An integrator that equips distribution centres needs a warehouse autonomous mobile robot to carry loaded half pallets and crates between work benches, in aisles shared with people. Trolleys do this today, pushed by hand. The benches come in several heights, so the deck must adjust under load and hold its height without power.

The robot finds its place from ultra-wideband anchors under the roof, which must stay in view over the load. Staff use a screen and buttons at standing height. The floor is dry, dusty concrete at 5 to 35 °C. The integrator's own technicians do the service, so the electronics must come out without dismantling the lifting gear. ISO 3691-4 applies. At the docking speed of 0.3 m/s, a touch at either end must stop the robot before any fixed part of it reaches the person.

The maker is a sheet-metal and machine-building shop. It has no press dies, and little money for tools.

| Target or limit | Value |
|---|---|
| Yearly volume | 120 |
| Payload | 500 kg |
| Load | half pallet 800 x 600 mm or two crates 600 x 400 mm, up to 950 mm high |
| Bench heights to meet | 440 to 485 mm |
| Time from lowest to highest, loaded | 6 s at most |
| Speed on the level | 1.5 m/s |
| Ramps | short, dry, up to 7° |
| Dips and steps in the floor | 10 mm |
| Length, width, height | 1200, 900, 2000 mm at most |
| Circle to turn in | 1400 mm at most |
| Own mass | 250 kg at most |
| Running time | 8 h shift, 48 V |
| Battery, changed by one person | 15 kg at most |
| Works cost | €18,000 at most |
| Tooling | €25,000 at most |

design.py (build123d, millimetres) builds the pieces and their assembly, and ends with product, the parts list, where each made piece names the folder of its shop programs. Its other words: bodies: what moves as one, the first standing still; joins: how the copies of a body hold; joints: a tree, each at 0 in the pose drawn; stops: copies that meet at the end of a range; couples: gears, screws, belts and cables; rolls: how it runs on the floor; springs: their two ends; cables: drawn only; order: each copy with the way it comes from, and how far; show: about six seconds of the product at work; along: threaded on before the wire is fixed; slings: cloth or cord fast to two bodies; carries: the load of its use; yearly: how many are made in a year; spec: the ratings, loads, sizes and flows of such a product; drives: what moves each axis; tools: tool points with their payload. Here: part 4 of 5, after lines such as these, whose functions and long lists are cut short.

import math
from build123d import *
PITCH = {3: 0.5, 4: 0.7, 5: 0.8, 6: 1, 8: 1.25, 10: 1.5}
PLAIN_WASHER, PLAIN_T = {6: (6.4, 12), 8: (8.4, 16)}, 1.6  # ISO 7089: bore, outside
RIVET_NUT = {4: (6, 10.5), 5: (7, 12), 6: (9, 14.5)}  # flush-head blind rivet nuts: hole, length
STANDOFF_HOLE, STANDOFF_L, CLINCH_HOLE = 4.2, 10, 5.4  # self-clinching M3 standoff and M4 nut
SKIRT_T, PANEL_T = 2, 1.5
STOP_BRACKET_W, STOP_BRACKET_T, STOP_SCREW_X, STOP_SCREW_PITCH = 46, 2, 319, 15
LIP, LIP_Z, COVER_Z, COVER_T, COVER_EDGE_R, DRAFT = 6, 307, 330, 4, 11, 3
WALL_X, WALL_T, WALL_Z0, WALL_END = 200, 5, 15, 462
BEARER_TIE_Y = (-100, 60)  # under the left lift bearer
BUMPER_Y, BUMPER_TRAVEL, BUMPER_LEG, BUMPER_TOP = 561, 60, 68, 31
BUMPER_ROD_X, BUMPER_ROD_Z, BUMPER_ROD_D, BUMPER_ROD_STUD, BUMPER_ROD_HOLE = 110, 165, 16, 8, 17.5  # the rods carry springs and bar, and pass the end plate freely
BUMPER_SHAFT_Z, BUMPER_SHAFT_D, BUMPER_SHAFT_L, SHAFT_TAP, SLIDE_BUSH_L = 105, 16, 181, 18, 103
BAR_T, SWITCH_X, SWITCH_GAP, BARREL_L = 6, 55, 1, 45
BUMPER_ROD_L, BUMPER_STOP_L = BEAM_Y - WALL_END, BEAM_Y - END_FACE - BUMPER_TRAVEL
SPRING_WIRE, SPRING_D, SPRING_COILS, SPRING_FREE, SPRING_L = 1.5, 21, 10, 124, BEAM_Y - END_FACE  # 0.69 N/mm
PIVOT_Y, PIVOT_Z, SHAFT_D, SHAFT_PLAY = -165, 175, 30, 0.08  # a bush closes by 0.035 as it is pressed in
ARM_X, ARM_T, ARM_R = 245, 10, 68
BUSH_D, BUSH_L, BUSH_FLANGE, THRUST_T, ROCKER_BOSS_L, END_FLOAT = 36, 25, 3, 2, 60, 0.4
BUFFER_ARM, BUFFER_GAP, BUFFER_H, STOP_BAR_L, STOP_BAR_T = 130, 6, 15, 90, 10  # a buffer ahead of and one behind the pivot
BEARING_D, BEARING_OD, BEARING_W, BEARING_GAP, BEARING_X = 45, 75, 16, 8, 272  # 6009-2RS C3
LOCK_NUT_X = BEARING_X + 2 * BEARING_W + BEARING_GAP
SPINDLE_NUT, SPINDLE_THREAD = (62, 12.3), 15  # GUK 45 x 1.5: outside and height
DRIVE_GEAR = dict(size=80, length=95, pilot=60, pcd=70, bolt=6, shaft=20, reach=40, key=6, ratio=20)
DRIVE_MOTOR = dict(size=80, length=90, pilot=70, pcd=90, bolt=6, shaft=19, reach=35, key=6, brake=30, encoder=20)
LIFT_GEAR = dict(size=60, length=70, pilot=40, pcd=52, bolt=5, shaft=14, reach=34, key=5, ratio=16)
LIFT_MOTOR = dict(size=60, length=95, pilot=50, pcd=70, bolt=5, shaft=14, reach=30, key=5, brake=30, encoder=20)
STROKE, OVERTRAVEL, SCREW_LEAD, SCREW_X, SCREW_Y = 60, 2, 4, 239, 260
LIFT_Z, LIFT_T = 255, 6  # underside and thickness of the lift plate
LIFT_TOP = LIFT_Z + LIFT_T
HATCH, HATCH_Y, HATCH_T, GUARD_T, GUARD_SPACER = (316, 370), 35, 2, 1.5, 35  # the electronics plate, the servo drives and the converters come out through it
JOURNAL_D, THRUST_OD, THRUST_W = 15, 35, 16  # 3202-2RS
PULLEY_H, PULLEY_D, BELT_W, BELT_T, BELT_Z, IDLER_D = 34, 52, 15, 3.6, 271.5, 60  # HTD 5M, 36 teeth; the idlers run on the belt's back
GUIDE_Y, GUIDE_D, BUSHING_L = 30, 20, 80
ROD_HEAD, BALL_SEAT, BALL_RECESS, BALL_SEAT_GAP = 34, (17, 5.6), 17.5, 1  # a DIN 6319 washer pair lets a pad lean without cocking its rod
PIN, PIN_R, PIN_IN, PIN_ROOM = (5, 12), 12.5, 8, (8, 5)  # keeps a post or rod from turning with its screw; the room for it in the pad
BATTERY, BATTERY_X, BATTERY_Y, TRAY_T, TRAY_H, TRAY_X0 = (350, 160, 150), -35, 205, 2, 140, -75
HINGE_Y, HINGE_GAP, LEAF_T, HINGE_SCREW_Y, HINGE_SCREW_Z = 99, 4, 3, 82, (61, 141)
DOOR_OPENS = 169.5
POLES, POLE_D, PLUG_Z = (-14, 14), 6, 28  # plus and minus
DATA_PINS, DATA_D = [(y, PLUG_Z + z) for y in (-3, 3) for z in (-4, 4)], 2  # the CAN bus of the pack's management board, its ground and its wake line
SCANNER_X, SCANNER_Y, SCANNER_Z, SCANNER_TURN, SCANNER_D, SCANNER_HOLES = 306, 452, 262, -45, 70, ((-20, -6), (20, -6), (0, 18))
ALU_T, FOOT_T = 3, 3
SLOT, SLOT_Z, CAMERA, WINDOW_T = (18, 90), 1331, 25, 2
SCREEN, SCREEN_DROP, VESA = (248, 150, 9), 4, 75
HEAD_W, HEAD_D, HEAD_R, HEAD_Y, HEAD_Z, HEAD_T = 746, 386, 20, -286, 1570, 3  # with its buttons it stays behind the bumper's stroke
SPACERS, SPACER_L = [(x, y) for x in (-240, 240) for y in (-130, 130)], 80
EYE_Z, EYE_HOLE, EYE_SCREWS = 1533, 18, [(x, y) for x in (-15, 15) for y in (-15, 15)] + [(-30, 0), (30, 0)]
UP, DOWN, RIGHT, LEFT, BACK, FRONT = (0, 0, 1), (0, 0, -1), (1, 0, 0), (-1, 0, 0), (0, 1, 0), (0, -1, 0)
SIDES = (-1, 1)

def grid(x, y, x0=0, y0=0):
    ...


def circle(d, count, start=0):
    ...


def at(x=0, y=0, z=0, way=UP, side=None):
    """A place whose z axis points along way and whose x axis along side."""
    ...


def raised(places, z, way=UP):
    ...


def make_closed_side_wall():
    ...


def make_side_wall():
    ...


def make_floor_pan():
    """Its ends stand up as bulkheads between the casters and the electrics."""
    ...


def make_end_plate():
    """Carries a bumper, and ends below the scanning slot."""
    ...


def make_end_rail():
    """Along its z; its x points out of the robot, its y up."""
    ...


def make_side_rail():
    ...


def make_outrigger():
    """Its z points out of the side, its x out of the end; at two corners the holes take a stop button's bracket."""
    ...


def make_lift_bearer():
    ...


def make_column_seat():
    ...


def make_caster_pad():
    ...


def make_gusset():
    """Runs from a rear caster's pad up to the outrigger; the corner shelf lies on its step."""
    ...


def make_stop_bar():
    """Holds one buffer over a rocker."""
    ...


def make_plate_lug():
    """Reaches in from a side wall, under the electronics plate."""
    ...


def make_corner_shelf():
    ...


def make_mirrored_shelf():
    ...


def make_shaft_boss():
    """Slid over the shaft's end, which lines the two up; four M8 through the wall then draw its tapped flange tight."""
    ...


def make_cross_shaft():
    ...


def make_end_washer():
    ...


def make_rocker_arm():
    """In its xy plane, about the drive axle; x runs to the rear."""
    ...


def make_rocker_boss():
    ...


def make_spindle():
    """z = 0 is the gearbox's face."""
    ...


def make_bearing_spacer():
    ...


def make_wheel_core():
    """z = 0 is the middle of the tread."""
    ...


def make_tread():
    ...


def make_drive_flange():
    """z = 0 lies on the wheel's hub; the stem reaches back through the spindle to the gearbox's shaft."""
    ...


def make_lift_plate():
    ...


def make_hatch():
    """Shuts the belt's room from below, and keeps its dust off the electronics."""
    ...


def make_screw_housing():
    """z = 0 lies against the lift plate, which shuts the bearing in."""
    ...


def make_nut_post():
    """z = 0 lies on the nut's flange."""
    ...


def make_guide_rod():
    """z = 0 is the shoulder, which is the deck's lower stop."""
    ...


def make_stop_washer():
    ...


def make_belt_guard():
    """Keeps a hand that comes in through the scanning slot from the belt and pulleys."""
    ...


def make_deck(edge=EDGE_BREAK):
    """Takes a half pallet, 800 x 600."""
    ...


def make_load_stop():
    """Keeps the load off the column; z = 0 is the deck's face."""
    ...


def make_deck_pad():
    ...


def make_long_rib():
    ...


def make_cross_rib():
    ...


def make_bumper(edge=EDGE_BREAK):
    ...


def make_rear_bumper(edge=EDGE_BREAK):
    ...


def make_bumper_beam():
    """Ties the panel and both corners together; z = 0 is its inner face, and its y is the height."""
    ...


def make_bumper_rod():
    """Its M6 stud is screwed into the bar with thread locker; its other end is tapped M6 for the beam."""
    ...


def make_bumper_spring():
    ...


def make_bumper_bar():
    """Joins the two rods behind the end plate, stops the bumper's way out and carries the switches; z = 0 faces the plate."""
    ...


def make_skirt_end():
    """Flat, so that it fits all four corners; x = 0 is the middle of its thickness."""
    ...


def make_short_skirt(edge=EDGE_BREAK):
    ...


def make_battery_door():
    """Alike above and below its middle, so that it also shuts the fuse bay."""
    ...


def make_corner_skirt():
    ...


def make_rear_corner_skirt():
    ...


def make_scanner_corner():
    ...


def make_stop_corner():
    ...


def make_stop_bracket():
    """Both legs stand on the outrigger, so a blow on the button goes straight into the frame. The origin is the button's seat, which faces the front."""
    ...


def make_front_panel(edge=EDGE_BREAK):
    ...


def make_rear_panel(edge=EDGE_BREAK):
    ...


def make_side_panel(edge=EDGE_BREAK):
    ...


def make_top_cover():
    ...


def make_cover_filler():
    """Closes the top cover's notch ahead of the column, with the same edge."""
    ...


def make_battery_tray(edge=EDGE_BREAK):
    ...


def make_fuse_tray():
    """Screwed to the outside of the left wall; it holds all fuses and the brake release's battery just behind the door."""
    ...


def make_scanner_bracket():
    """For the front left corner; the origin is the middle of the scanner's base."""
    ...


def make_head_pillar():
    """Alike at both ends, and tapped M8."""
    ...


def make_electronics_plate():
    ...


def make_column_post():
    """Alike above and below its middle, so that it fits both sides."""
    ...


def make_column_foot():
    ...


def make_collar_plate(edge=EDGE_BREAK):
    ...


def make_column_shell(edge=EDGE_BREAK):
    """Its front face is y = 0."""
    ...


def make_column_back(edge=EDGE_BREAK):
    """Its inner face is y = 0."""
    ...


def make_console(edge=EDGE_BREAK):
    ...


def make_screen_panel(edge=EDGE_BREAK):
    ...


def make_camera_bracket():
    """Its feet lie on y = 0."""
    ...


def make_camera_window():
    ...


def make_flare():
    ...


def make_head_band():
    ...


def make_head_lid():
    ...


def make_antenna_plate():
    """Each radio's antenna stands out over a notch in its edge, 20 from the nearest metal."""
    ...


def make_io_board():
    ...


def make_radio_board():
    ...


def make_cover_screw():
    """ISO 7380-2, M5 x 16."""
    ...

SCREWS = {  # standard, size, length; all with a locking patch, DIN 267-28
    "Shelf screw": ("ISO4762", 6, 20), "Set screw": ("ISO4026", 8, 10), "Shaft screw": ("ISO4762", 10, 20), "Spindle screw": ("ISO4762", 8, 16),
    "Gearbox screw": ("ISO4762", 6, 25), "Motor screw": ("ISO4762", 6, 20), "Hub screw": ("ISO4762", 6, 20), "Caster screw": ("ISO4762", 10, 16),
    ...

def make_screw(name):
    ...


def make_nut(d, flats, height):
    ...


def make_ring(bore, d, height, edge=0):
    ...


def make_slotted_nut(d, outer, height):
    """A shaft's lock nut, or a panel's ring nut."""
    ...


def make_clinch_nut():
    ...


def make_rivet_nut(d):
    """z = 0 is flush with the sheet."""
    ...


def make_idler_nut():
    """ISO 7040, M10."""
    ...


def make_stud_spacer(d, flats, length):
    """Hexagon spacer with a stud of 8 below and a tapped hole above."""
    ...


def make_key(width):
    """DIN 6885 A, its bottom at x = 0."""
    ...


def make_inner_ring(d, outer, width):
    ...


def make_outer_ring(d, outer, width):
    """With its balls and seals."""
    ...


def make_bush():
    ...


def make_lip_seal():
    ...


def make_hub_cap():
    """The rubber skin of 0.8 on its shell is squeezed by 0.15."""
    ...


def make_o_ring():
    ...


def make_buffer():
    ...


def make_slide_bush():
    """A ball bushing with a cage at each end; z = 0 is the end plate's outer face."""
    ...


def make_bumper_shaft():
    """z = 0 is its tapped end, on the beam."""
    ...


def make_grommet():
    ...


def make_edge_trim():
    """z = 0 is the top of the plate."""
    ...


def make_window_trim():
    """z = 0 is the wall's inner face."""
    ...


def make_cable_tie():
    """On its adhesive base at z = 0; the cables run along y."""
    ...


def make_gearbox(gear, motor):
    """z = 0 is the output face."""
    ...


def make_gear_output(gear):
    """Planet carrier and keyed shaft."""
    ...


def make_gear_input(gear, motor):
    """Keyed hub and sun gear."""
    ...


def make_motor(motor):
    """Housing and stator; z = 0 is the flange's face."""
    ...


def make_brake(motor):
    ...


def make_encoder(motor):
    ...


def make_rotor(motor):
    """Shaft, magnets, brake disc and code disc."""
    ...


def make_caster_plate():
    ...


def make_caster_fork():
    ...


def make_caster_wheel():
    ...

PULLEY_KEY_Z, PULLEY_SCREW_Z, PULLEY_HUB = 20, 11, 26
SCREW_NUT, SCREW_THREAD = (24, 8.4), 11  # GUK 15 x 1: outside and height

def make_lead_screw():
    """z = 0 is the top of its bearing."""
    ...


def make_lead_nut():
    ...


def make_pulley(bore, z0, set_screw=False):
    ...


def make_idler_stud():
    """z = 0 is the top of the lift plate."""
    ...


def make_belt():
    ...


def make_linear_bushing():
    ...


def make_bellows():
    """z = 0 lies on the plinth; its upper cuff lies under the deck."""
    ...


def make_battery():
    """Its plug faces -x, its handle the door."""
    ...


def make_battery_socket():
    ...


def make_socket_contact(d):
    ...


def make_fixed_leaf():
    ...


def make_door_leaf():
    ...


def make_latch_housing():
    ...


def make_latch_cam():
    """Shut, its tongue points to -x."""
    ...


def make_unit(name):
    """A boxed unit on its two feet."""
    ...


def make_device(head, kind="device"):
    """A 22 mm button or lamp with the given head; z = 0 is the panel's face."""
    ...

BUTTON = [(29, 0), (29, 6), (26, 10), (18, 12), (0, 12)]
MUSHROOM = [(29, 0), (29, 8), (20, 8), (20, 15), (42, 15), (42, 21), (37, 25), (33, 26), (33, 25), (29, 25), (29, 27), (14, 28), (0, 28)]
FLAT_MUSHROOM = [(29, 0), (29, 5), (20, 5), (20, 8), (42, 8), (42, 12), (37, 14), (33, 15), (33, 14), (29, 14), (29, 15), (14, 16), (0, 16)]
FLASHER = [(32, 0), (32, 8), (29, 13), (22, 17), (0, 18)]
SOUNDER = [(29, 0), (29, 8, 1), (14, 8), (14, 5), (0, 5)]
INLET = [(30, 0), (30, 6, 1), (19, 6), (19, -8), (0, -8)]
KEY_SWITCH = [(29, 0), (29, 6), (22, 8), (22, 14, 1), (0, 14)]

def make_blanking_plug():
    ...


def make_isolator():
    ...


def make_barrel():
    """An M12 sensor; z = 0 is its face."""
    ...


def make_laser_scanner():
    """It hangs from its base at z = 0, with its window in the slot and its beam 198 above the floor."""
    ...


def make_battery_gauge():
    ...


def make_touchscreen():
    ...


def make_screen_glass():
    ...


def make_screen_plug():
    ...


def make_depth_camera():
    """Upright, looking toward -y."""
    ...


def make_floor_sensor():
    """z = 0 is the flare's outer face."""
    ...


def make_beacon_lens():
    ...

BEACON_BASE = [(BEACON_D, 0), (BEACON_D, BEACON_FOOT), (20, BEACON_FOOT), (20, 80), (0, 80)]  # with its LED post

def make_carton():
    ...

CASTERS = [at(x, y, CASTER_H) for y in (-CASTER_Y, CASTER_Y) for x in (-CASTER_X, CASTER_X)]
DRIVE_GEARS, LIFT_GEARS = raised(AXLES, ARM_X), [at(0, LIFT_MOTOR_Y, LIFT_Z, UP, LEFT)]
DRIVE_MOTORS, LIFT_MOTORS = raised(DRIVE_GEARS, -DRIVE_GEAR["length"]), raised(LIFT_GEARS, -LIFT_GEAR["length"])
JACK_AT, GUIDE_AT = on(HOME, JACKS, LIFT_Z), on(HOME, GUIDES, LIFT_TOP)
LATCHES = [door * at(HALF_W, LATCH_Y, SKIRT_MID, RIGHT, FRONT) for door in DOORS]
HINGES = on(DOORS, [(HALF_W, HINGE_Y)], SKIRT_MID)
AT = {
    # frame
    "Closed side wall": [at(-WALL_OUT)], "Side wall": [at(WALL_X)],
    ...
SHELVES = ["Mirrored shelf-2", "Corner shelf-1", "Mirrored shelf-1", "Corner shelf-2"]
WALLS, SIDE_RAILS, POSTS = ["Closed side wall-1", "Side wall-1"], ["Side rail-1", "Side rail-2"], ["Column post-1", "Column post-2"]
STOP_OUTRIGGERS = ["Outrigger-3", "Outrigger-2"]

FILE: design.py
RIVETED = [
    (4, AT["Floor unit screw"], FOOT_T, ["Floor pan-1"]), (5, AT["Socket screw"], TRAY_T + 6, ["Floor pan-1"]),
    (6, AT["End panel screw"], PANEL_T, ["End rail-1", "End rail-2"]), (5, AT["Panel screw"], PANEL_T, SIDE_RAILS),
    (5, AT["Cover screw"][:2], COVER_T, ["End rail-1"]), (5, AT["Cover screw"][2:], COVER_T, SIDE_RAILS),
    (6, AT["Lift plate washer"], LIFT_T, ["Lift bearer-1", "Lift bearer-2"]), (6, AT["Bracket screw"], WALL_T, ["Scanner bracket-1", "Scanner bracket-2"]),
    (6, AT["Shelf screw"], WALL_T, SHELVES), (5, AT["Corner skirt screw"], SKIRT_T, SHELVES), (5, AT["Side skirt screw"], SKIRT_T, [SHELVES[2], SHELVES[1]]),
    (5, AT["Hinge screw"], SKIRT_T + LEAF_T, ["Battery tray-1", "Fuse tray-1"]), (4, AT["Door unit screw"], FOOT_T, ["Fuse tray-1"]), (5, AT["Stop screw"], STOP_BRACKET_T, STOP_OUTRIGGERS),
    (6, AT["Shell screw"], PANEL_T, POSTS), (5, AT["Back screw"], PANEL_T, POSTS), (4, AT["Console screw"], SKIRT_T, ["Console-1"]),
]
NUTS_IN = {}
for size, screws, grip, hosts in RIVETED:
    nuts = AT.setdefault(f"Rivet nut M{size}", [])
    for k, nut in enumerate(raised(screws, -grip)):
        nuts.append(nut)
        NUTS_IN.setdefault(hosts[k * len(hosts) // len(screws)], []).append(f"Rivet nut M{size}-{len(nuts)}")


def copies(name, piece):
    return [place * piece for place in AT[name]]


if __name__ == "__main__":
    assembly = Compound(children=[
        *copies("Side wall", make_side_wall()),  # Side wall
        *copies("Closed side wall", make_closed_side_wall()),  # Closed side wall
        *copies("Floor pan", make_floor_pan()),  # Floor pan
        *copies("End plate", make_end_plate()),  # End plate
        *copies("End rail", make_end_rail()),  # End rail
        *copies("Side rail", make_side_rail()),  # Side rail
        *copies("Outrigger", make_outrigger()),  # Outrigger
        *copies("Lift bearer", make_lift_bearer()),  # Lift bearer
        *copies("Column seat", make_column_seat()),  # Column seat
        *copies("Caster pad", make_caster_pad()),  # Caster pad
        *copies("Gusset", make_gusset()),  # Gusset
        *copies("Stop bar", make_stop_bar()),  # Stop bar
        *copies("Plate lug", make_plate_lug()),  # Plate lug
        *copies("Corner shelf", make_corner_shelf()),  # Corner shelf
        *copies("Mirrored shelf", make_mirrored_shelf()),  # Mirrored shelf
        *copies("Shelf screw", make_screw("Shelf screw")),  # Shelf screw
        *copies("Shaft boss", make_shaft_boss()),  # Shaft boss
        *copies("Boss screw", make_screw("Boss screw")),  # Boss screw
        *copies("Grommet", make_grommet()),  # Grommet
        *copies("Cross shaft", make_cross_shaft()),  # Cross shaft
        *copies("Set screw", make_screw("Set screw")),  # Set screw
        *copies("Thrust washer", make_ring(SHAFT_D + 0.2, 46, THRUST_T)),  # Thrust washer
        *copies("End washer", make_end_washer()),  # End washer
        *copies("Shaft screw", make_screw("Shaft screw")),  # Shaft screw
        *copies("Buffer", make_buffer()),  # Buffer
        *copies("Rocker arm", make_rocker_arm()),  # Rocker arm
        *copies("Rocker boss", make_rocker_boss()),  # Rocker boss
        *copies("Bush", make_bush()),  # Bush
        *copies("Spindle", make_spindle()),  # Spindle
        *copies("Spindle screw", make_screw("Spindle screw")),  # Spindle screw
        *copies("Lip seal", make_lip_seal()),  # Lip seal
        *copies("Drive gearbox", make_gearbox(DRIVE_GEAR, DRIVE_MOTOR)),  # Drive gearbox
        *copies("Drive gear output", make_gear_output(DRIVE_GEAR)),  # Drive gear output
        *copies("Drive gear input", make_gear_input(DRIVE_GEAR, DRIVE_MOTOR)),  # Drive gear input
        *copies("Drive key", make_key(6)),  # Drive key
        *copies("Motor key", make_key(6)),  # Motor key
        *copies("Gearbox screw", make_screw("Gearbox screw")),  # Gearbox screw
        *copies("O-ring", make_o_ring()),  # O-ring
        *copies("Drive motor", make_motor(DRIVE_MOTOR)),  # Drive motor
        *copies("Drive rotor", make_rotor(DRIVE_MOTOR)),  # Drive rotor
        *copies("Drive brake", make_brake(DRIVE_MOTOR)),  # Drive brake
        *copies("Drive encoder", make_encoder(DRIVE_MOTOR)),  # Drive encoder
        *copies("Motor screw", make_screw("Motor screw")),  # Motor screw
        *copies("Wheel bearing inner", make_inner_ring(BEARING_D, BEARING_OD, BEARING_W)),  # Wheel bearing inner
        *copies("Wheel bearing outer", make_outer_ring(BEARING_D, BEARING_OD, BEARING_W)),  # Wheel bearing outer
        *copies("Bearing spacer", make_bearing_spacer()),  # Bearing spacer
        *copies("Spindle nut", make_slotted_nut(BEARING_D, *SPINDLE_NUT)),  # Spindle nut
        *copies("Wheel core", make_wheel_core()),  # Wheel core
        *copies("Tread", make_tread()),  # Tread
        *copies("Drive flange", make_drive_flange()),  # Drive flange
        *copies("Hub cap", make_hub_cap()),  # Hub cap
        *copies("Hub screw", make_screw("Hub screw")),  # Hub screw
        *copies("Caster plate", make_caster_plate()),  # Caster plate
        *copies("Caster fork", make_caster_fork()),  # Caster fork
        *copies("Caster wheel", make_caster_wheel()),  # Caster wheel
        *copies("Caster screw", make_screw("Caster screw")),  # Caster screw
        *copies("Lift plate", make_lift_plate()),  # Lift plate
        *copies("Lift plate washer", make_ring(*PLAIN_WASHER[6], PLAIN_T)),  # Lift plate washer
        *copies("Lift plate screw", make_screw("Lift plate screw")),  # Lift plate screw
        *copies("Hatch", make_hatch()),  # Hatch
        *copies("Guard spacer", make_stud_spacer(5, 8, GUARD_SPACER)),  # Guard spacer
        *copies("Belt guard", make_belt_guard()),  # Belt guard
        *copies("Guard screw", make_screw("Guard screw")),  # Guard screw
        *copies("Screw housing", make_screw_housing()),  # Screw housing
        *copies("Lead screw", make_lead_screw()),  # Lead screw
        *copies("Screw pulley", make_pulley(JOURNAL_D, 0)),  # Screw pulley
        *copies("Housing screw", make_screw("Housing screw")),  # Housing screw
        *copies("Screw bearing inner", make_inner_ring(JOURNAL_D, THRUST_OD, THRUST_W)),  # Screw bearing inner
        *copies("Screw bearing outer", make_outer_ring(JOURNAL_D, THRUST_OD, THRUST_W)),  # Screw bearing outer
        *copies("Screw lock nut", make_slotted_nut(JOURNAL_D, *SCREW_NUT)),  # Screw lock nut
        *copies("Pulley key", make_key(5)),  # Pulley key
        *copies("Lead nut", make_lead_nut()),  # Lead nut
        *copies("Nut post", make_nut_post()),  # Nut post
        *copies("Nut screw", make_screw("Nut screw")),  # Nut screw
        *copies("Lift gearbox", make_gearbox(LIFT_GEAR, LIFT_MOTOR)),  # Lift gearbox
        *copies("Lift gear output", make_gear_output(LIFT_GEAR)),  # Lift gear output
        *copies("Lift gear input", make_gear_input(LIFT_GEAR, LIFT_MOTOR)),  # Lift gear input
        *copies("Motor pulley", make_pulley(LIFT_GEAR["shaft"], 4, True)),  # Motor pulley
        *copies("Pulley screw", make_screw("Pulley screw")),  # Pulley screw
        *copies("Lift gearbox screw", make_screw("Lift gearbox screw")),  # Lift gearbox screw
        *copies("Lift motor", make_motor(LIFT_MOTOR)),  # Lift motor
        *copies("Lift rotor", make_rotor(LIFT_MOTOR)),  # Lift rotor
        *copies("Lift brake", make_brake(LIFT_MOTOR)),  # Lift brake
        *copies("Lift encoder", make_encoder(LIFT_MOTOR)),  # Lift encoder
        *copies("Lift motor key", make_key(5)),  # Lift motor key
        *copies("Lift motor screw", make_screw("Lift motor screw")),  # Lift motor screw
        *copies("Idler stud", make_idler_stud()),  # Idler stud
        *copies("Idler roller", make_ring(12.1, IDLER_D, BELT_W + 2, 0.5)),  # Idler roller
        *copies("Idler nut", make_idler_nut()),  # Idler nut
        *copies("Belt", make_belt()),  # Belt
        *copies("Linear bushing", make_linear_bushing()),  # Linear bushing
        *copies("Bushing screw", make_screw("Bushing screw")),  # Bushing screw
        *copies("Guide rod", make_guide_rod()),  # Guide rod
        *copies("Ball seat", make_ring(8.4, *BALL_SEAT)),  # Ball seat
        *copies("Stop pin", make_ring(3, *PIN, 0.4)),  # Stop pin
        *copies("Guide screw", make_screw("Guide screw")),  # Guide screw
        *copies("Height sensor", make_barrel()),  # Height sensor
        *copies("Stop washer", make_stop_washer()),  # Stop washer
        *copies("Stop washer screw", make_screw("Stop washer screw")),  # Stop washer screw
        *copies("Deck", make_deck()),  # Deck
        *copies("Load stop", make_load_stop()),  # Load stop
        *copies("Deck pad", make_deck_pad()),  # Deck pad
        *copies("Deck washer", make_ring(*PLAIN_WASHER[8], PLAIN_T)),  # Deck washer
        *copies("Deck screw", make_screw("Deck screw")),  # Deck screw
        *copies("Long rib", make_long_rib()),  # Long rib
        *copies("Cross rib", make_cross_rib()),  # Cross rib
        *copies("Bellows", make_bellows()),  # Bellows
        *copies("Carton", make_carton()),  # Carton
        *copies("Battery tray", make_battery_tray()),  # Battery tray
        *copies("Battery", make_battery()),  # Battery
        *copies("Battery socket", make_battery_socket()),  # Battery socket
        *copies("Socket screw", make_screw("Socket screw")),  # Socket screw
        *copies("Fuse tray", make_fuse_tray()),  # Fuse tray
        *copies("Fuse tray screw", make_cover_screw()),  # Fuse tray screw
        *copies("Door unit screw", make_screw("Door unit screw")),  # Door unit screw
        *copies("Fuse holder", make_unit("Fuse holder")),  # Fuse holder
        *copies("Contactor", make_unit("Contactor")),  # Contactor
        *copies("Busbar block", make_unit("Busbar block")),  # Busbar block
        *copies("Servo drive", make_unit("Servo drive")),  # Servo drive
        *copies("Converter 24 V", make_unit("Converter 24 V")),  # Converter 24 V
        *copies("Precharge unit", make_unit("Precharge unit")),  # Precharge unit
        *copies("Brake chopper", make_unit("Brake chopper")),  # Brake chopper
        *copies("Release unit", make_unit("Release unit")),  # Release unit
        *copies("Computer", make_unit("Computer")),  # Computer
        *copies("Safety controller", make_unit("Safety controller")),  # Safety controller
        *copies("Converter 12 V", make_unit("Converter 12 V")),  # Converter 12 V
        *copies("Inertial sensor", make_unit("Inertial sensor")),  # Inertial sensor
        *copies("Wi-Fi client", make_unit("Wi-Fi client")),  # Wi-Fi client
        *copies("Floor unit screw", make_screw("Floor unit screw")),  # Floor unit screw
        *copies("Unit screw", make_screw("Unit screw")),  # Unit screw
        *copies("Clinch nut", make_clinch_nut()),  # Clinch nut
        *copies("Head pillar", make_head_pillar()),  # Head pillar
        *copies("Pillar foot screw", make_screw("Pillar foot screw")),  # Pillar foot screw
        *copies("Pillar top screw", make_screw("Pillar top screw")),  # Pillar top screw
        *copies("Electronics plate", make_electronics_plate()),  # Electronics plate
        *copies("Plate screw", make_cover_screw()),  # Plate screw
        *copies("Edge trim", make_edge_trim()),  # Edge trim
        *copies("Window trim", make_window_trim()),  # Window trim
        *copies("Laser scanner", make_laser_scanner()),  # Laser scanner
        *copies("Scanner bracket", make_scanner_bracket()),  # Scanner bracket
        *copies("Scanner screw", make_screw("Scanner screw")),  # Scanner screw
        *copies("Bracket screw", make_screw("Bracket screw")),  # Bracket screw
        *copies("Bumper switch", make_barrel()),  # Bumper switch
        *copies("Bumper stop", make_stud_spacer(6, 10, BUMPER_STOP_L)),  # Bumper stop
        *copies("Slide bush", make_slide_bush()),  # Slide bush
        *copies("Slide bush screw", make_screw("Slide bush screw")),  # Slide bush screw
        *copies("Bumper shaft", make_bumper_shaft()),  # Bumper shaft
        *copies("Beam screw", make_screw("Beam screw")),  # Beam screw
        *copies("Bumper bar", make_bumper_bar()),  # Bumper bar
        *copies("Bumper rod", make_bumper_rod()),  # Bumper rod
        *copies("Bumper spring", make_bumper_spring()),  # Bumper spring
        *copies("Bumper beam", make_bumper_beam()),  # Bumper beam
        *copies("Rod screw", make_screw("Rod screw")),  # Rod screw
        *copies("Rear bumper", make_rear_bumper()),  # Rear bumper
        *copies("Bumper", make_bumper()),  # Bumper
        *copies("Bumper screw", make_screw("Bumper screw")),  # Bumper screw
        *copies("Corner skirt", make_corner_skirt()),  # Corner skirt
        *copies("Rear corner skirt", make_rear_corner_skirt()),  # Rear corner skirt
        *copies("Skirt end", make_skirt_end()),  # Skirt end
        *copies("Short skirt", make_short_skirt()),  # Short skirt
        *copies("Battery door", make_battery_door()),  # Battery door
        *copies("Corner skirt screw", make_screw("Corner skirt screw")),  # Corner skirt screw
        *copies("Side skirt screw", make_screw("Side skirt screw")),  # Side skirt screw
        *copies("Socket contact", make_socket_contact(POLE_D)),  # Socket contact
        *copies("Data contact", make_socket_contact(DATA_D)),  # Data contact
        *copies("Hinge screw", make_screw("Hinge screw")),  # Hinge screw
        *copies("Fixed leaf", make_fixed_leaf()),  # Fixed leaf
        *copies("Door leaf", make_door_leaf()),  # Door leaf
        *copies("Latch housing", make_latch_housing()),  # Latch housing
        *copies("Latch cam", make_latch_cam()),  # Latch cam
        *copies("Latch nut", make_slotted_nut(19, 27, 3)),  # Latch nut
        *copies("Front panel", make_front_panel()),  # Front panel
        *copies("Rear panel", make_rear_panel()),  # Rear panel
        *copies("End panel screw", make_screw("End panel screw")),  # End panel screw
        *copies("Side panel", make_side_panel()),  # Side panel
        *copies("Scanner corner", make_scanner_corner()),  # Scanner corner
        *copies("Stop corner", make_stop_corner()),  # Stop corner
        *copies("Panel screw", make_screw("Panel screw")),  # Panel screw
        *copies("Stop button", make_device(MUSHROOM, "Stop button")),  # Stop button
        *copies("Stop bracket", make_stop_bracket()),  # Stop bracket
        *copies("Stop screw", make_cover_screw()),  # Stop screw
        *copies("Blanking plug", make_blanking_plug()),  # Blanking plug
        *copies("Isolator", make_isolator()),  # Isolator
        *copies("Charging socket", make_device(INLET, "Charging socket")),  # Charging socket
        *copies("Sounder", make_device(SOUNDER)),  # Sounder
        *copies("Release key", make_device(KEY_SWITCH)),  # Release key
        *copies("Panel nut", make_slotted_nut(22, 29, 5)),  # Panel nut
        *copies("Top cover", make_top_cover()),  # Top cover
        *copies("Cover filler", make_cover_filler()),  # Cover filler
        *copies("Cover screw", make_cover_screw()),  # Cover screw
        *copies("Column foot", make_column_foot()),  # Column foot
        *copies("Foot screw", make_screw("Foot screw")),  # Foot screw
        *copies("Column post", make_column_post()),  # Column post
        *copies("Cable tie", make_cable_tie()),  # Cable tie
        *copies("Collar plate", make_collar_plate()),  # Collar plate
        *copies("Column shell", make_column_shell()),  # Column shell
        *copies("Shell screw", make_screw("Shell screw")),  # Shell screw
        *copies("Column back", make_column_back()),  # Column back
        *copies("Back screw", make_screw("Back screw")),  # Back screw
        *copies("Console", make_console()),  # Console
        *copies("Screen panel", make_screen_panel()),  # Screen panel
        *copies("Screen plug", make_screen_plug()),  # Screen plug
        *copies("Console screw", make_screw("Console screw")),  # Console screw
        *copies("Touchscreen", make_touchscreen()),  # Touchscreen
        *copies("Screen glass", make_screen_glass()),  # Screen glass
        *copies("Screen screw", make_screw("Screen screw")),  # Screen screw
        *copies("Yellow button", make_device(BUTTON)),  # Yellow button
        *copies("Blue button", make_device(BUTTON)),  # Blue button
        *copies("Red button", make_device(BUTTON)),  # Red button
        *copies("Button nut", make_slotted_nut(22, 29, 5)),  # Button nut
        *copies("Battery gauge", make_battery_gauge()),  # Battery gauge
        *copies("Camera bracket", make_camera_bracket()),  # Camera bracket
        *copies("Camera window", make_camera_window()),  # Camera window
        *copies("Depth camera", make_depth_camera()),  # Depth camera
        *copies("Camera screw", make_screw("Camera screw")),  # Camera screw
        *copies("IO board", make_io_board()),  # IO board
        *copies("Radio board", make_radio_board()),  # Radio board
        *copies("Standoff", make_ring(3, STANDOFF_HOLE, STANDOFF_L)),  # Standoff
        *copies("Board screw", make_screw("Board screw")),  # Board screw
        *copies("Flare", make_flare()),  # Flare
        *copies("Floor sensor", make_floor_sensor()),  # Floor sensor
        *copies("Sensor screw", make_screw("Sensor screw")),  # Sensor screw
        *copies("Head band", make_head_band()),  # Head band
        *copies("Antenna plate", make_antenna_plate()),  # Antenna plate
        *copies("Green button", make_device(FLAT_MUSHROOM)),  # Green button
        *copies("Flasher", make_device(FLASHER)),  # Flasher
        *copies("Head nut", make_slotted_nut(22, 29, 5)),  # Head nut
        *copies("Lid spacer", make_nut(5, 10, SPACER_L)),  # Lid spacer
        *copies("Spacer screw", make_screw("Spacer screw")),  # Spacer screw
        *copies("Head lid", make_head_lid()),  # Head lid
        *copies("Lid screw", make_screw("Lid screw")),  # Lid screw
        *copies("Beacon", make_device(BEACON_BASE)),  # Beacon
        *copies("Beacon lens", make_beacon_lens()),  # Beacon lens
        *copies("Switch nut", make_nut(12, 14, 3)),  # Switch nut
        *copies("Rivet nut M4", make_rivet_nut(4)),  # Rivet nut M4
        *copies("Rivet nut M5", make_rivet_nut(5)),  # Rivet nut M5
        *copies("Rivet nut M6", make_rivet_nut(6)),  # Rivet nut M6
    ])


# ======== Pieces
S235, S355, DC01, C45, AL5052, AL6061 = "mild steel S235", "structural steel S355", "steel DC01", "steel C45", "aluminium 5052-H32", "aluminium 6061-T6"
BLUE, ORANGE, BLUE_PLASTIC, ORANGE_PLASTIC = "#2b4f63 paint", "#f08200 paint", "#2b4f63 plastic", "#f08200 plastic"
FRAME_PAINT, ZINC, BLACKENED, BLACK, GREY = "#1f3c4d paint", "zinc steel", "blackened steel", "black plastic", "grey plastic"


def made(material, finish, *pieces):
    return {name: {"folder": name.lower().replace(" ", "_"), "material": material, "finish": finish} for name in pieces}


def bought(name, finish, grams, material="steel", threads=()):
    return {"bought": name, "finish": finish, "material": material, "grams": grams, **({"threads": list(threads)} if threads else {})}


def thread(d, z0, z1, male=False, pitch=None, spots=((0, 0),)):
    return [{"male": male, "d": d, "pitch": pitch or PITCH[d], "from": [x, y, z0], "to": [x, y, z1]} for x, y in spots]


def gearbox(link, name, gear, motor, grams):
    back = -gear["length"]
    holes = thread(gear["bolt"], 0, -14, spots=circle(gear["pcd"], 4, 45)) + thread(motor["bolt"], back, back + 14, spots=circle(motor["pcd"], 4, 45))
    return {f"{link} gearbox": bought(name, BLACKENED, grams[0], threads=holes), f"{link} gear output": bought(name, "steel", grams[1]), f"{link} gear input": bought(name, "steel", grams[2])}


def servo(link, name, grams):
    looks = {"motor": "black paint", "rotor": "steel", "brake": "dark grey paint", "encoder": BLACK}
    return {f"{link} {part}": bought(name, finish, g) for (part, finish), g in zip(looks.items(), grams)}


def device(name, finish, grams):
    return bought(name, finish, grams, "PA6", thread(22, 0, -14, True, 1.5))


CASTER = "swivel caster 100 mm, polyurethane, 300 kg, plate 105 x 85"
LEAD_SCREW, IDLER, HINGE, CAM_LATCH = "lead screw Tr20 x 4, rolled, with machined end and flanged bronze nut", "belt idler 60 x 17 on ball bearings, M10 stud", "steel butt hinge 120, one leaf drilled", "quarter-turn cam latch M19 with detent"
BLIND_MATE = "self-aligning blind-mate battery socket 48 V 75 A, two poles and four data pins"
MONITOR, TOWER = "10.1 inch touchscreen 12 V 8 W, USB-C, VESA 75", "LED beacon green 24 V 2 W"
WHEEL_BEARING, SCREW_BEARING = "ball bearing 6009-2RS C3, 45 x 75 x 16", "double-row angular-contact ball bearing 3202-2RS, 15 x 35 x 16"
PIECES = {
    **made(S235, FRAME_PAINT, "Floor pan", "End plate", "End rail", "Side rail", "Outrigger", "Lift bearer", "Column seat", "Caster pad", "Gusset", "Plate lug",
           "Corner shelf", "Mirrored shelf", "Rocker boss", "Column post"),
    **made(S355, FRAME_PAINT, "Side wall", "Closed side wall", "Stop bar", "Rocker arm", "Column foot"),
    **made(S355, ZINC, "Lift plate"),
    **made(S235, BLUE, "Deck", "Load stop", "Deck pad", "Long rib", "Cross rib", "Collar plate"),
    **made(S235, ZINC, "End washer", "Stop washer", "Scanner bracket", "Stop bracket", "Shaft boss", "Bumper bar", "Bumper rod"),
    **made(S355, ORANGE, "Bumper beam"),
    **made("spring steel", "steel", "Bumper spring"),
    **made(C45, BLACKENED, "Cross shaft", "Spindle", "Drive flange", "Bearing spacer", "Screw housing", "Nut post"),
    **made(C45, "steel", "Guide rod"),
    **made(AL6061, "aluminium", "Wheel core", "Head pillar"),
    **made("TPU", "#c8641e rubber", "Tread"),
    **made(DC01, ZINC, "Battery tray", "Fuse tray"),
    **made(DC01, ORANGE, "Bumper", "Rear bumper", "Corner skirt", "Rear corner skirt", "Skirt end", "Short skirt", "Battery door"),
    **made(DC01, BLUE, "Front panel", "Rear panel", "Side panel", "Scanner corner", "Stop corner", "Column shell", "Column back", "Console",
           "Screen panel", "Camera bracket"),
    **made("ABS", BLUE_PLASTIC, "Top cover", "Cover filler", "Flare"),
    **made("ABS", ORANGE_PLASTIC, "Head band", "Head lid"),
    **made("PC", "#0a1830 plastic", "Camera window"),
    **made(AL5052, "aluminium", "Electronics plate", "Antenna plate", "Hatch", "Belt guard"),
    **made("FR4", "green plastic", "IO board", "Radio board"),
    **{name: {"bought": f"{standard} M{d}x{length}", "finish": "stainless steel"} for name, (standard, d, length) in SCREWS.items()},
    **{f"Rivet nut M{d}": bought(f"flush-head knurled blind rivet nut M{d}", ZINC, 0.5 * d - 1, threads=thread(d, -4, -length)) for d, (_, length) in RIVET_NUT.items()},
    **dict.fromkeys(("Cover screw", "Stop screw", "Plate screw", "Fuse tray screw"), bought("flanged button head screw ISO 7380-2 M5 x 16", "stainless steel", 3.2, threads=thread(5, 0, -16, True))),
    "Guard spacer": bought("hexagon spacer M5 x 35, male and female", ZINC, 14, threads=thread(5, 0, -8, True) + thread(5, GUARD_SPACER, GUARD_SPACER - 12)),
    "Bumper stop": bought("hexagon spacer M6 x 25, male and female", ZINC, 16, threads=thread(6, 0, -8, True)),
    "Lift plate washer": {"bought": "ISO7089 M6"}, "Deck washer": {"bought": "ISO7089 M8"}, "Idler nut": {"bought": "ISO7040 M10"}, "Clinch nut": {"bought": "CLINCH M4"},
    "Standoff": {"bought": "STANDOFF M3x10"}, "O-ring": {"bought": "ORING 72x1.5"},
    **gearbox("Drive", "planetary gearbox 80, two stages, 20:1, 110 N m", DRIVE_GEAR, DRIVE_MOTOR, (1800, 600, 200)),
    **gearbox("Lift", "planetary gearbox 60, two stages, 16:1, 40 N m", LIFT_GEAR, LIFT_MOTOR, (750, 110, 120)),
    **servo("Drive", "servo motor 48 V 750 W, 2.4 N m, 3000 rpm, with 24 V brake 4 N m and two-channel safety encoder, 2500 lines", (1900, 750, 650, 120)),
    **servo("Lift", "servo motor 48 V 400 W, 1.27 N m, 3000 rpm, with 24 V brake 1.3 N m and multi-turn encoder", (1000, 380, 350, 90)),
    "Wheel bearing inner": bought(WHEEL_BEARING, "steel", 85), "Wheel bearing outer": bought(WHEEL_BEARING, "steel", 160),
    "Screw bearing inner": bought(SCREW_BEARING, "steel", 20), "Screw bearing outer": bought(SCREW_BEARING, "steel", 46),
    "Bush": bought("flanged bronze bush 30 x 36 x 28", "bronze", 80, "sintered bronze"),
    "Thrust washer": bought("hardened thrust washer 30 x 46 x 2", "steel", 15),
    "Lip seal": bought("shaft seal DIN 3760 32 x 42 x 7", "black rubber", 8, "rubber NBR"),
    "Hub cap": bought("sealing cap 26 x 6.5, rubber on a steel shell", "black rubber", 5, "rubber NBR"),
    **dict.fromkeys(("Drive key", "Motor key"), bought("parallel key DIN 6885 A 6 x 6 x 28", "steel", 7)),
    **dict.fromkeys(("Pulley key", "Lift motor key"), bought("parallel key DIN 6885 A 5 x 5 x 20", "steel", 3.6)),
    "Spindle nut": bought("lock nut with nylon insert GUK M45 x 1.5, for an axial socket", "steel", 110, threads=thread(BEARING_D, 0, SPINDLE_NUT[1], pitch=1.5)),
    "Screw lock nut": bought("lock nut with nylon insert GUK M15 x 1, for an axial socket", "steel", 14, threads=thread(JOURNAL_D, 0, SCREW_NUT[1], pitch=1)),
    "Ball seat": bought("spherical washer with conical seat DIN 6319 C and D, M8", BLACKENED, 7), "Stop pin": bought("spring pin ISO 8752 5 x 12", "steel", 1.2),
    "Buffer": bought("polyurethane rubber buffer 25 x 15, 90 Shore A, with steel stud M8", "black rubber", 20, "rubber PU", thread(8, 0, -STOP_BAR_T, True)),
    "Slide bush": bought("flanged linear ball bearing 16 x 32 x 103, triple length, sealed, static rating 2350 N", "steel", 410),
    "Bumper shaft": bought("hardened and ground shaft 16 h6 x 181, chrome plated, one end tapped M6", "chrome", 280, threads=thread(6, 0, -SHAFT_TAP)),
    "Grommet": bought("rubber grommet 25 for a hole of 32", "black rubber", 5, "rubber EPDM"), "Window trim": bought("rubber edge trim for plate of 5", "black rubber", 10, "rubber EPDM"),
    "Edge trim": bought("rubber edge trim for sheet of 3", "black rubber", 4, "rubber EPDM"), "Cable tie": bought("cable tie 4.8 on an adhesive base 25 x 25", BLACK, 3, "PA6"),
    "Caster plate": bought(CASTER, ZINC, 430), "Caster fork": bought(CASTER, ZINC, 520), "Caster wheel": bought(CASTER, "#c8641e plastic", 600, "polyurethane"),

    "Lead screw": bought(LEAD_SCREW, "steel", 320, threads=thread(JOURNAL_D, -THRUST_W, -THRUST_W - SCREW_THREAD, True, 1)), "Lead nut": bought(LEAD_SCREW, "bronze", 370, "bronze"),
    "Screw pulley": bought("toothed pulley HTD 5M, 36 teeth, finished to bore 15 with keyway and hub 21", "aluminium", 125, "aluminium"),
    "Motor pulley": bought("toothed pulley HTD 5M, 36 teeth, bore 14 with keyway and M4 hole", "aluminium", 125, "aluminium",
                           [{"male": False, "d": 4, "pitch": 0.7, "from": [0, PULLEY_HUB / 2, PULLEY_SCREW_Z], "to": [0, LIFT_GEAR["shaft"] / 2, PULLEY_SCREW_Z]}]),
    "Idler stud": bought(IDLER, ZINC, 55, threads=thread(10, -2, -LIFT_T - 14, True)), "Idler roller": bought(IDLER, "steel", 230),
    "Belt": bought("toothed belt HTD 2450-5M-15, polyurethane with steel cords", "black rubber", 150, "rubber PU"),
    "Linear bushing": bought("flanged linear plain bearing 20 x 32 x 80, bronze with graphite plugs", "bronze", 400, "bronze"),  # bears 110 N m when the loaded robot brakes
    "Bellows": bought("lift-table bellows 820 x 630, coated fabric, hook-and-loop cuffs", "#17384a fabric", 600, "fabric"),
    "Carton": {**bought("carton 580 x 400 x 390", "#b5a892 card", 900, "card"), "prop": True},
    "Battery": bought("LiFePO4 battery pack 48 V 27 Ah, keyed case, with BMS protection, thermistor and CAN", "dark grey paint", 13500),
    "Battery socket": bought(BLIND_MATE, GREY, 145, "PBT-GF30 V0"), "Socket contact": bought(BLIND_MATE, "copper", 7, "copper"), "Data contact": bought(BLIND_MATE, "copper", 0.8, "copper"),
    "Fixed leaf": bought(HINGE, ORANGE, 80, S235), "Door leaf": bought(HINGE, ORANGE, 75, S235),
    "Latch housing": bought(CAM_LATCH, "chrome", 28, "zinc", thread(19, 3, -SKIRT_T, True, 1)), "Latch cam": bought(CAM_LATCH, "chrome", 24),
    "Latch nut": bought("ring nut M19 x 1", "chrome", 6, threads=thread(19, 0, 3, pitch=1)),
    "Fuse holder": bought("fuse holder with fuse 58 V 60 A", BLACK, 110, "PA6-GF30 V0"),
    "Contactor": bought("DC contactor 48 V 100 A, coil 24 V, with mirror contact", BLACK, 380, "PBT-GF30 V0"),
    "Busbar block": bought("covered distribution block 48 V 100 A, fused ways", GREY, 310, "PA6-GF30 V0"),
    "Precharge unit": bought("precharge relay 24 V with resistor 10 ohm 50 W", BLACK, 110, "PBT-GF30 V0"),
    "Brake chopper": bought("brake chopper 56 V with resistor 2 ohm, 100 W, 1.6 kW for a second", "aluminium", 260, "aluminium"),
    "Release unit": bought("brake release module 24 V, two channels, with its own NiMH buffer battery 0.6 Ah", GREY, 330, "PC"),
    "Servo drive": bought("servo drive 48 V 25 A, 60 A peak, CANopen, STO, brake output", "#3a3f45 paint", 520, "aluminium"),
    "Converter 24 V": bought("DC-DC converter 48 V to 24 V 8 A", "aluminium", 380, "aluminium"),
    "Converter 12 V": bought("DC-DC converter 48 V to 12 V 6 A", "aluminium", 200, "aluminium"),
    "Computer": bought("fanless industrial computer 12 V 25 W", "#50555c paint", 1200, "aluminium"),
    "Safety controller": bought("safety controller 24 V 6 W, two channels, with speed monitor for two encoders", "yellow plastic", 520, "PC"),
    "Inertial sensor": bought("inertial sensor 5 V 0.5 W, USB", "#b8281e paint", 50, "aluminium"),
    "Wi-Fi client": bought("Wi-Fi client 12 V 5 W, power over Ethernet", "white plastic", 220, "PC"),
    "Laser scanner": bought("safety laser scanner 24 V 6 W, 270 degrees, switched fields", "#24485c plastic", 500, "PC", thread(5, 0, -10, spots=SCANNER_HOLES)),
    **{name: bought(kind, "steel", 30, threads=thread(12, 0, -BARREL_L, True, 1)) for name, kind in (
        ("Bumper switch", "inductive safety switch M12, 24 V, two outputs, on up to 4 mm"), ("Height sensor", "distance sensor M12, 24 V, 20 to 250 mm, two limit outputs and 4 to 20 mA"))},
    "Switch nut": bought("thin nut M12 x 1", "steel", 1.3, threads=thread(12, 0, 3, pitch=1)),
    "Stop button": device("emergency stop button 22 mm, two break contacts 24 V", "#d0143c plastic", 60),
    "Blanking plug": bought("blanking plug 22 mm", BLUE_PLASTIC, 5, "PA6", thread(22, 0, -10, True, 1.5)),
    "Isolator": bought("battery isolator switch 48 V 100 A", "#b8281e plastic", 130, "PA6-GF30 V0", thread(22, -PANEL_T, 7, True, 1.5)),
    "Charging socket": device("charging socket 58 V 25 A with pilot contact, 22 mm", BLACK, 45), "Sounder": device("sounder 24 V 0.5 W, 22 mm", BLACK, 25),
    "Release key": device("key switch 22 mm, 24 V, two contacts", BLACK, 45),
    "Yellow button": device("lit push button 22 mm yellow 24 V 0.5 W", "#f5f000 plastic", 30),
    "Blue button": device("lit push button 22 mm blue 24 V 0.5 W", "#1010f0 plastic", 30),
    "Red button": device("lit push button 22 mm red 24 V 0.5 W", "#f01010 plastic", 30),
    "Green button": device("flat mushroom push button 22 mm green 24 V", "#0a8a3c plastic", 45),
    "Flasher": device("LED flasher 22 mm amber 24 V 1 W", "#f5e600 plastic", 25),
    "Beacon": device(TOWER, BLACK, 90), "Beacon lens": bought(TOWER, "#00f05a plastic", 45, "PC"),
    **dict.fromkeys(("Panel nut", "Button nut", "Head nut"), bought("ring nut M22 x 1.5", BLACK, 2, "PA6", thread(22, 0, 5, pitch=1.5))),
    "Battery gauge": bought("battery gauge display 24 V 0.5 W, CAN, snap-in", "#08202e plastic", 35, "PA6"),
    "Touchscreen": bought(MONITOR, "white plastic", 400, "PC", thread(4, 0, 6, spots=grid(VESA / 2, VESA / 2))),
    "Screen glass": bought(MONITOR, "#dce8f8 plastic", 75, "glass"), "Screen plug": bought(MONITOR, "#12303f plastic", 10, "PC"),
    "Depth camera": bought("stereo depth camera 90 x 25 x 25, USB 5 V 2 W", "dark grey paint", 72, "aluminium",
                           [{"male": False, "d": 3, "pitch": 0.5, "from": [0, CAMERA / 2, s * 22.5], "to": [0, CAMERA / 2 - 6, s * 22.5]} for s in SIDES]),
    "Floor sensor": bought("time-of-flight sensor 24 V 1 W, CAN, with bus terminator", "#5a2a6a plastic", 55, "aluminium", thread(3, -HEAD_T, -HEAD_T - 8, spots=EYE_SCREWS)),
    "Lid spacer": bought("hexagon spacer M5 x 80", "aluminium", 14, "aluminium", thread(5, 0, 15) + thread(5, SPACER_L, SPACER_L - 15)),
}
PIECES["Spindle"]["threads"] = thread(BEARING_D, LOCK_NUT_X - ARM_X, LOCK_NUT_X - ARM_X + SPINDLE_THREAD, True, 1.5)
PIECES["Bumper rod"]["threads"] = thread(6, 0, -BUMPER_ROD_STUD, True) + thread(6, BUMPER_ROD_L, BUMPER_ROD_L - SHAFT_TAP)


# ======== Bodies, joins and joints
def every(*pieces):
    return [f"{name}-{k + 1}" for name in pieces for k in range(len(AT[name]))]


def share(k, count, *pieces):
    """The copies that belong to the k-th of count like groups."""
    return [copy for name in pieces for copy in every(name)[k * len(AT[name]) // count:(k + 1) * len(AT[name]) // count]]


def some(name, *numbers):
    return [f"{name}-{k}" for k in numbers]


def pairs(how, first, second):
    """Joins each of the first copies to the one of the second that is its share."""
    return [[copy, second[k * len(second) // len(first)], how] for k, copy in enumerate(first)]


def hinge(name, on_body, place, axis, **more):
    return {"name": name, "type": "hinge", "on": on_body, "moves": name, "at": list(place.position), "axis": axis, **more}


HANDS, CORNERS = ("left", "right"), ("front left", "front right", "rear left", "rear right")
ROCK = round(math.degrees(math.atan(BUFFER_GAP / BUFFER_ARM)), 1)
BODIES = {
    "frame": [],
    "deck": every("Deck", "Load stop", "Deck pad", "Long rib", "Cross rib", "Deck washer", "Deck screw", "Lead nut", "Nut post", "Nut screw", "Guide rod", "Ball seat", "Stop pin",
                  "Guide screw", "Stop washer", "Stop washer screw", "Carton"),
    "lift pulley": every("Motor pulley", "Pulley screw", "Lift gear output") + ["Pulley key-5"], "lift rotor": every("Lift rotor", "Lift gear input", "Lift motor key"),
    "battery": every("Battery"),
}
JOINTS = [
    {"name": "lift", "type": "slide", "on": "frame", "moves": "deck", "at": [0, GUIDE_Y, LIFT_TOP + BUSHING_L / 2], "axis": UP, "range": [-OVERTRAVEL, STROKE + OVERTRAVEL]},
    hinge("lift pulley", "frame", LIFT_GEARS[0], UP), hinge("lift rotor", "frame", LIFT_MOTORS[0], UP),
    {"name": "battery", "type": "slide", "on": "frame", "moves": "battery", "at": list(AT["Battery"][0].position), "axis": RIGHT, "range": [0, 400],
     "after": {"latch": -90, "door": 120}, "comes_out": True},
]
COUPLES = [
    {"follows": "lift pulley", "drive": "screw 1", "between": ["Motor pulley-1", "Screw pulley-1"], "belt": "Belt-1"},
    {"follows": "lift rotor", "drive": "lift pulley", "ratio": LIFT_GEAR["ratio"], "between": ["Lift gear input-1", "Lift gear output-1"], "unit": True},
]
STOPS_AT = [{"joint": "lift", "at": -OVERTRAVEL, "between": ["Guide rod-1", "Linear bushing-1"]},
            {"joint": "lift", "at": STROKE + OVERTRAVEL, "between": ["Stop washer-1", "Lift plate-1"]}]
for k, (door, latch) in enumerate((("door", "latch"), ("fuse door", "fuse latch"))):
    BODIES[door], BODIES[latch] = share(k, 2, "Battery door", "Door leaf", "Latch housing", "Latch nut"), share(k, 2, "Latch cam")
    JOINTS += [hinge(door, "frame", HINGES[k], (DOWN, UP)[k], range=[0, DOOR_OPENS], after={latch: -90}, holds_by="hand"),
               hinge(latch, door, LATCHES[k], (RIGHT, LEFT)[k], range=[-90, 0], holds_by=share(k, 2, "Latch cam", "Latch housing"))]
for k, hand in enumerate(HANDS):
    rocker, wheel, rotor, idler = (f"{hand} {part}" for part in ("rocker", "wheel", "rotor", "idler"))
    BODIES[rocker] = share(k, 2, "Rocker arm", "Rocker boss", "Bush", "Spindle", "Spindle screw", "Lip seal", "Drive gearbox", "Gearbox screw", "O-ring", "Drive motor",
                           "Drive brake", "Drive encoder", "Motor screw", "Wheel bearing inner", "Bearing spacer", "Spindle nut") + share(k, 4, "Caster pad", "Caster plate", "Caster screw")
    BODIES[wheel] = share(k, 2, "Wheel core", "Tread", "Wheel bearing outer", "Drive flange", "Hub screw", "Hub cap", "Drive gear output", "Drive key")
    BODIES[rotor], BODIES[idler] = share(k, 2, "Drive rotor", "Drive gear input", "Motor key"), share(k, 2, "Idler roller")
    JOINTS += [hinge(rocker, "frame", AT["Rocker boss"][k], RIGHT, range=[-ROCK, ROCK], holds_by="load"), hinge(wheel, rocker, AT["Tread"][k], RIGHT),
               hinge(rotor, rocker, DRIVE_MOTORS[k], RIGHT), hinge(idler, "frame", AT["Idler roller"][k], UP)]
    COUPLES += [{"follows": rotor, "drive": wheel, "ratio": DRIVE_GEAR["ratio"], "between": share(k, 2, "Drive gear input", "Drive gear output"), "unit": True},
                {"follows": idler, "drive": "lift pulley", "between": [f"Idler roller-{k + 1}", "Motor pulley-1"], "belt": "Belt-1", "crossed": True}]
    STOPS_AT += [{"joint": rocker, "at": angle, "between": [f"Rocker arm-{k + 1}", buffer]} for angle, buffer in zip((-ROCK, ROCK), share(k, 2, "Buffer"))]
for k, place in enumerate(CORNERS):
    swivel, wheel, screw = f"{place} swivel", f"{place} caster", f"screw {k + 1}"
    BODIES[swivel], BODIES[wheel] = share(k, 4, "Caster fork"), share(k, 4, "Caster wheel")
    BODIES[screw] = share(k, 4, "Lead screw", "Screw pulley", "Screw bearing inner", "Screw lock nut") + some("Pulley key", k + 1)
    JOINTS += [hinge(swivel, f"{HANDS[k]} rocker" if k < 2 else "frame", CASTERS[k], UP), hinge(wheel, swivel, AT["Caster wheel"][k], RIGHT), hinge(screw, "frame", JACK_AT[k], UP)]
    COUPLES += [{"follows": screw, "drive": "lift", "ratio": -360 / SCREW_LEAD, "between": share(k, 4, "Lead screw", "Lead nut"), "unit": True}]
SPRINGS, BUMPER_SKINS = [], (("Bumper", "Corner skirt"), ("Rear bumper", "Rear corner skirt"))
for k, (bumper_body, inward) in enumerate((("front bumper", BACK), ("rear bumper", FRONT))):
    BODIES[bumper_body] = every(*BUMPER_SKINS[k]) + share(k, 2, "Bumper beam", "Bumper screw", "Bumper shaft", "Beam screw", "Bumper rod", "Rod screw", "Bumper bar", "Bumper switch")
    BODIES[bumper_body] += some("Switch nut", 2 * k + 1, 2 * k + 2)
    JOINTS += [{"name": bumper_body, "type": "slide", "on": "frame", "moves": bumper_body, "at": [0, SIDES[k] * WALL_END, BUMPER_SHAFT_Z], "axis": inward, "range": [0, BUMPER_TRAVEL]}]
    STOPS_AT += [{"joint": bumper_body, "at": 0, "between": share(k, 2, "Bumper bar", "End plate")},
                 {"joint": bumper_body, "at": BUMPER_TRAVEL, "between": [f"Bumper beam-{k + 1}", f"Bumper stop-{4 * k + 1}"]}]
    SPRINGS += [{"copy": copy, "from": ["frame", list(seat.position)], "to": [bumper_body, list((seat * at(z=SPRING_L)).position)]}
                for copy, seat in zip(share(k, 2, "Bumper spring"), AT["Bumper spring"][2 * k:])]

COLUMN_TIES, BEARER_TIES = every("Cable tie")[:-len(BEARER_TIE_Y)], every("Cable tie")[-len(BEARER_TIE_Y):]
JOINS = [
    # MIG fillet and stitch welds: frame, rockers, deck and column
    *[[wall, copy, "weld"] for wall in WALLS for copy in every("Floor pan", "End plate", "End rail", "Column seat")],
    *[join for name in ("Lift bearer", "Gusset", "Stop bar", "Plate lug", "Outrigger") for join in pairs("weld", every(name), WALLS)],
    *pairs("weld", some("Caster pad", 3, 4), WALLS), *pairs("weld", every("Gusset"), some("Caster pad", 3, 4)), *pairs("weld", every("Gusset"), some("Outrigger", 2, 4)),
    *pairs("weld", every("Outrigger"), every("Side rail")),
    *pairs("weld", every("Rocker boss"), every("Rocker arm")), *pairs("weld", some("Caster pad", 1, 2), every("Rocker arm")),
    *pairs("weld", every("Deck pad", "Long rib", "Cross rib", "Load stop"), ["Deck-1"]), *[[a, b, "weld"] for a in every("Long rib") for b in every("Cross rib")],
    *pairs("weld", some("Deck pad", 1, 2, 5, 3, 4, 6), every("Long rib")),
    *[[post, plate, "weld"] for post in every("Column post") for plate in every("Column foot", "Collar plate")],
    # TIG tacks on sheet
    ["Console-1", "Column shell-1", "weld"], ["Camera bracket-1", "Column shell-1", "weld"], *pairs("weld", every("Door leaf"), every("Battery door")),
    *pairs("weld", every("Corner skirt", "Rear corner skirt"), every("Bumper beam")),
    *pairs("press", every("Bush"), every("Rocker boss")), *pairs("press", every("Lip seal"), every("Spindle")),
    *pairs("press", every("Wheel bearing outer"), every("Wheel core")),
    *pairs("press", every("Hub cap"), every("Drive flange")), *pairs("press", every("Stop pin"), every("Nut post", "Guide rod")),
    *[[nut, host, "crimp"] for host, nuts in NUTS_IN.items() for nut in nuts],  # upset behind the sheet by a setting tool
    *pairs("overmould", every("Tread"), every("Wheel core")), *pairs("snap", every("Grommet"), WALLS), ["Window trim-1", WALLS[0], "snap"], ["Battery gauge-1", "Column shell-1", "snap"],
    *pairs("snap", every("Edge trim"), ["Electronics plate-1", "Floor pan-1"]), *pairs("glue", COLUMN_TIES, POSTS), *pairs("glue", BEARER_TIES, ["Lift bearer-1"]),
    *pairs("press", every("Standoff")[:4], ["Column back-1"]), *pairs("press", every("Standoff")[4:], ["Antenna plate-1"]),
    *pairs("press", every("Clinch nut")[:-2], ["Electronics plate-1"]), *pairs("press", every("Clinch nut")[-2:], ["Antenna plate-1"]),
    ["Camera window-1", "Column shell-1", "glue"], ["Carton-1", "Deck-1", "rests"],
    ["Bellows-1", "Top cover-1", "glue"], ["Bellows-1", "Deck-1", "glue"],  # hook-and-loop tape, which parts when the deck comes off
]


# ======== Order of assembly
def place_of(copy):
    name, _, number = copy.rpartition("-")
    return AT[name][int(number) - 1]


def put(chosen, way, travel):
    return [{"put": chosen, "from": way, "travel": travel}]


def fit(chosen, travel=40, sense=1):
    """Each copy comes along its own z axis; those that come the same way go in one step."""
    ways = {}
    for copy in chosen:
        ways.setdefault(tuple(round(sense * v, 5) + 0 for v in Plane(place_of(copy)).z_dir), []).append(copy)
    return [step for way, group in ways.items() for step in put(group, way, travel)]


def group(name, way, travel, *steps):
    return [{"group": name, "steps": [step for run in steps for step in run]}, *put([f"@{name}"], way, travel)]


def first(*chosen):
    return [{"put": list(chosen)}]


def rivet(*hosts):
    return fit([nut for host in hosts for nut in NUTS_IN[host]], 20)


def shelf_steps(k):
    return [{"group": f"shelf {k + 1}", "steps": first(SHELVES[k]) + rivet(SHELVES[k])}, {"put": [f"@shelf {k + 1}"], "path": [[0, 0, 10], [170 * SIDES[k // 2], 0, 0]]}]


def from_below(screws):
    """Up between the side walls, and out into them."""
    return [{"put": share(k, 2, screws), "path": [[-100 * SIDES[k], 0, 0], [0, 0, -280]]} for k in (0, 1)]


def bumper_steps(k):
    """The bar comes up from below; all else, and every screw, comes from outside. The bushings are tightened on a gauge with two shafts."""
    def of(*pieces):
        return share(k, 2, *pieces)
    out, inward, (panel, corners) = (0, SIDES[k], 0), (0, -SIDES[k], 0), BUMPER_SKINS[k]
    return [{"group": f"bar {k + 1}", "steps": first(*of("Bumper bar")) + fit(of("Bumper switch"), 30, -1) + fit(some("Switch nut", 2 * k + 1, 2 * k + 2), 70)},
            {"put": [f"@bar {k + 1}"], "path": [[0, -5 * SIDES[k], 0], [0, 0, -200]]},
            *fit(of("Slide bush"), 130), *fit(of("Slide bush screw", "Bumper stop")), *fit(of("Bumper rod")), *fit(of("Bumper spring"), 90),
            *group(f"bumper {k + 1}", out, 140, first(*of("Bumper beam")), put(every(corners), out, 90), put(of("Bumper shaft"), inward, 30), fit(of("Beam screw"))),
            *fit(of("Rod screw")), *put(every(panel), out, 50), *fit(of("Bumper screw"))]


def door_steps(k):
    def of(*pieces):
        return share(k, 2, *pieces)
    return [{"group": f"door {k + 1}", "steps": [*first(*of("Battery door")), *put(of("Fixed leaf", "Door leaf"), (SIDES[k], 0, 0), 30), *fit(of("Latch housing", "Latch cam"), 30, -1), *fit(of("Latch nut"))]},
            {"put": [f"@door {k + 1}"], "path": [[0, -17, 0], [-60 * SIDES[k], 0, 0]]}, *put(of("Short skirt"), (-SIDES[k], 0, 0), 40)]
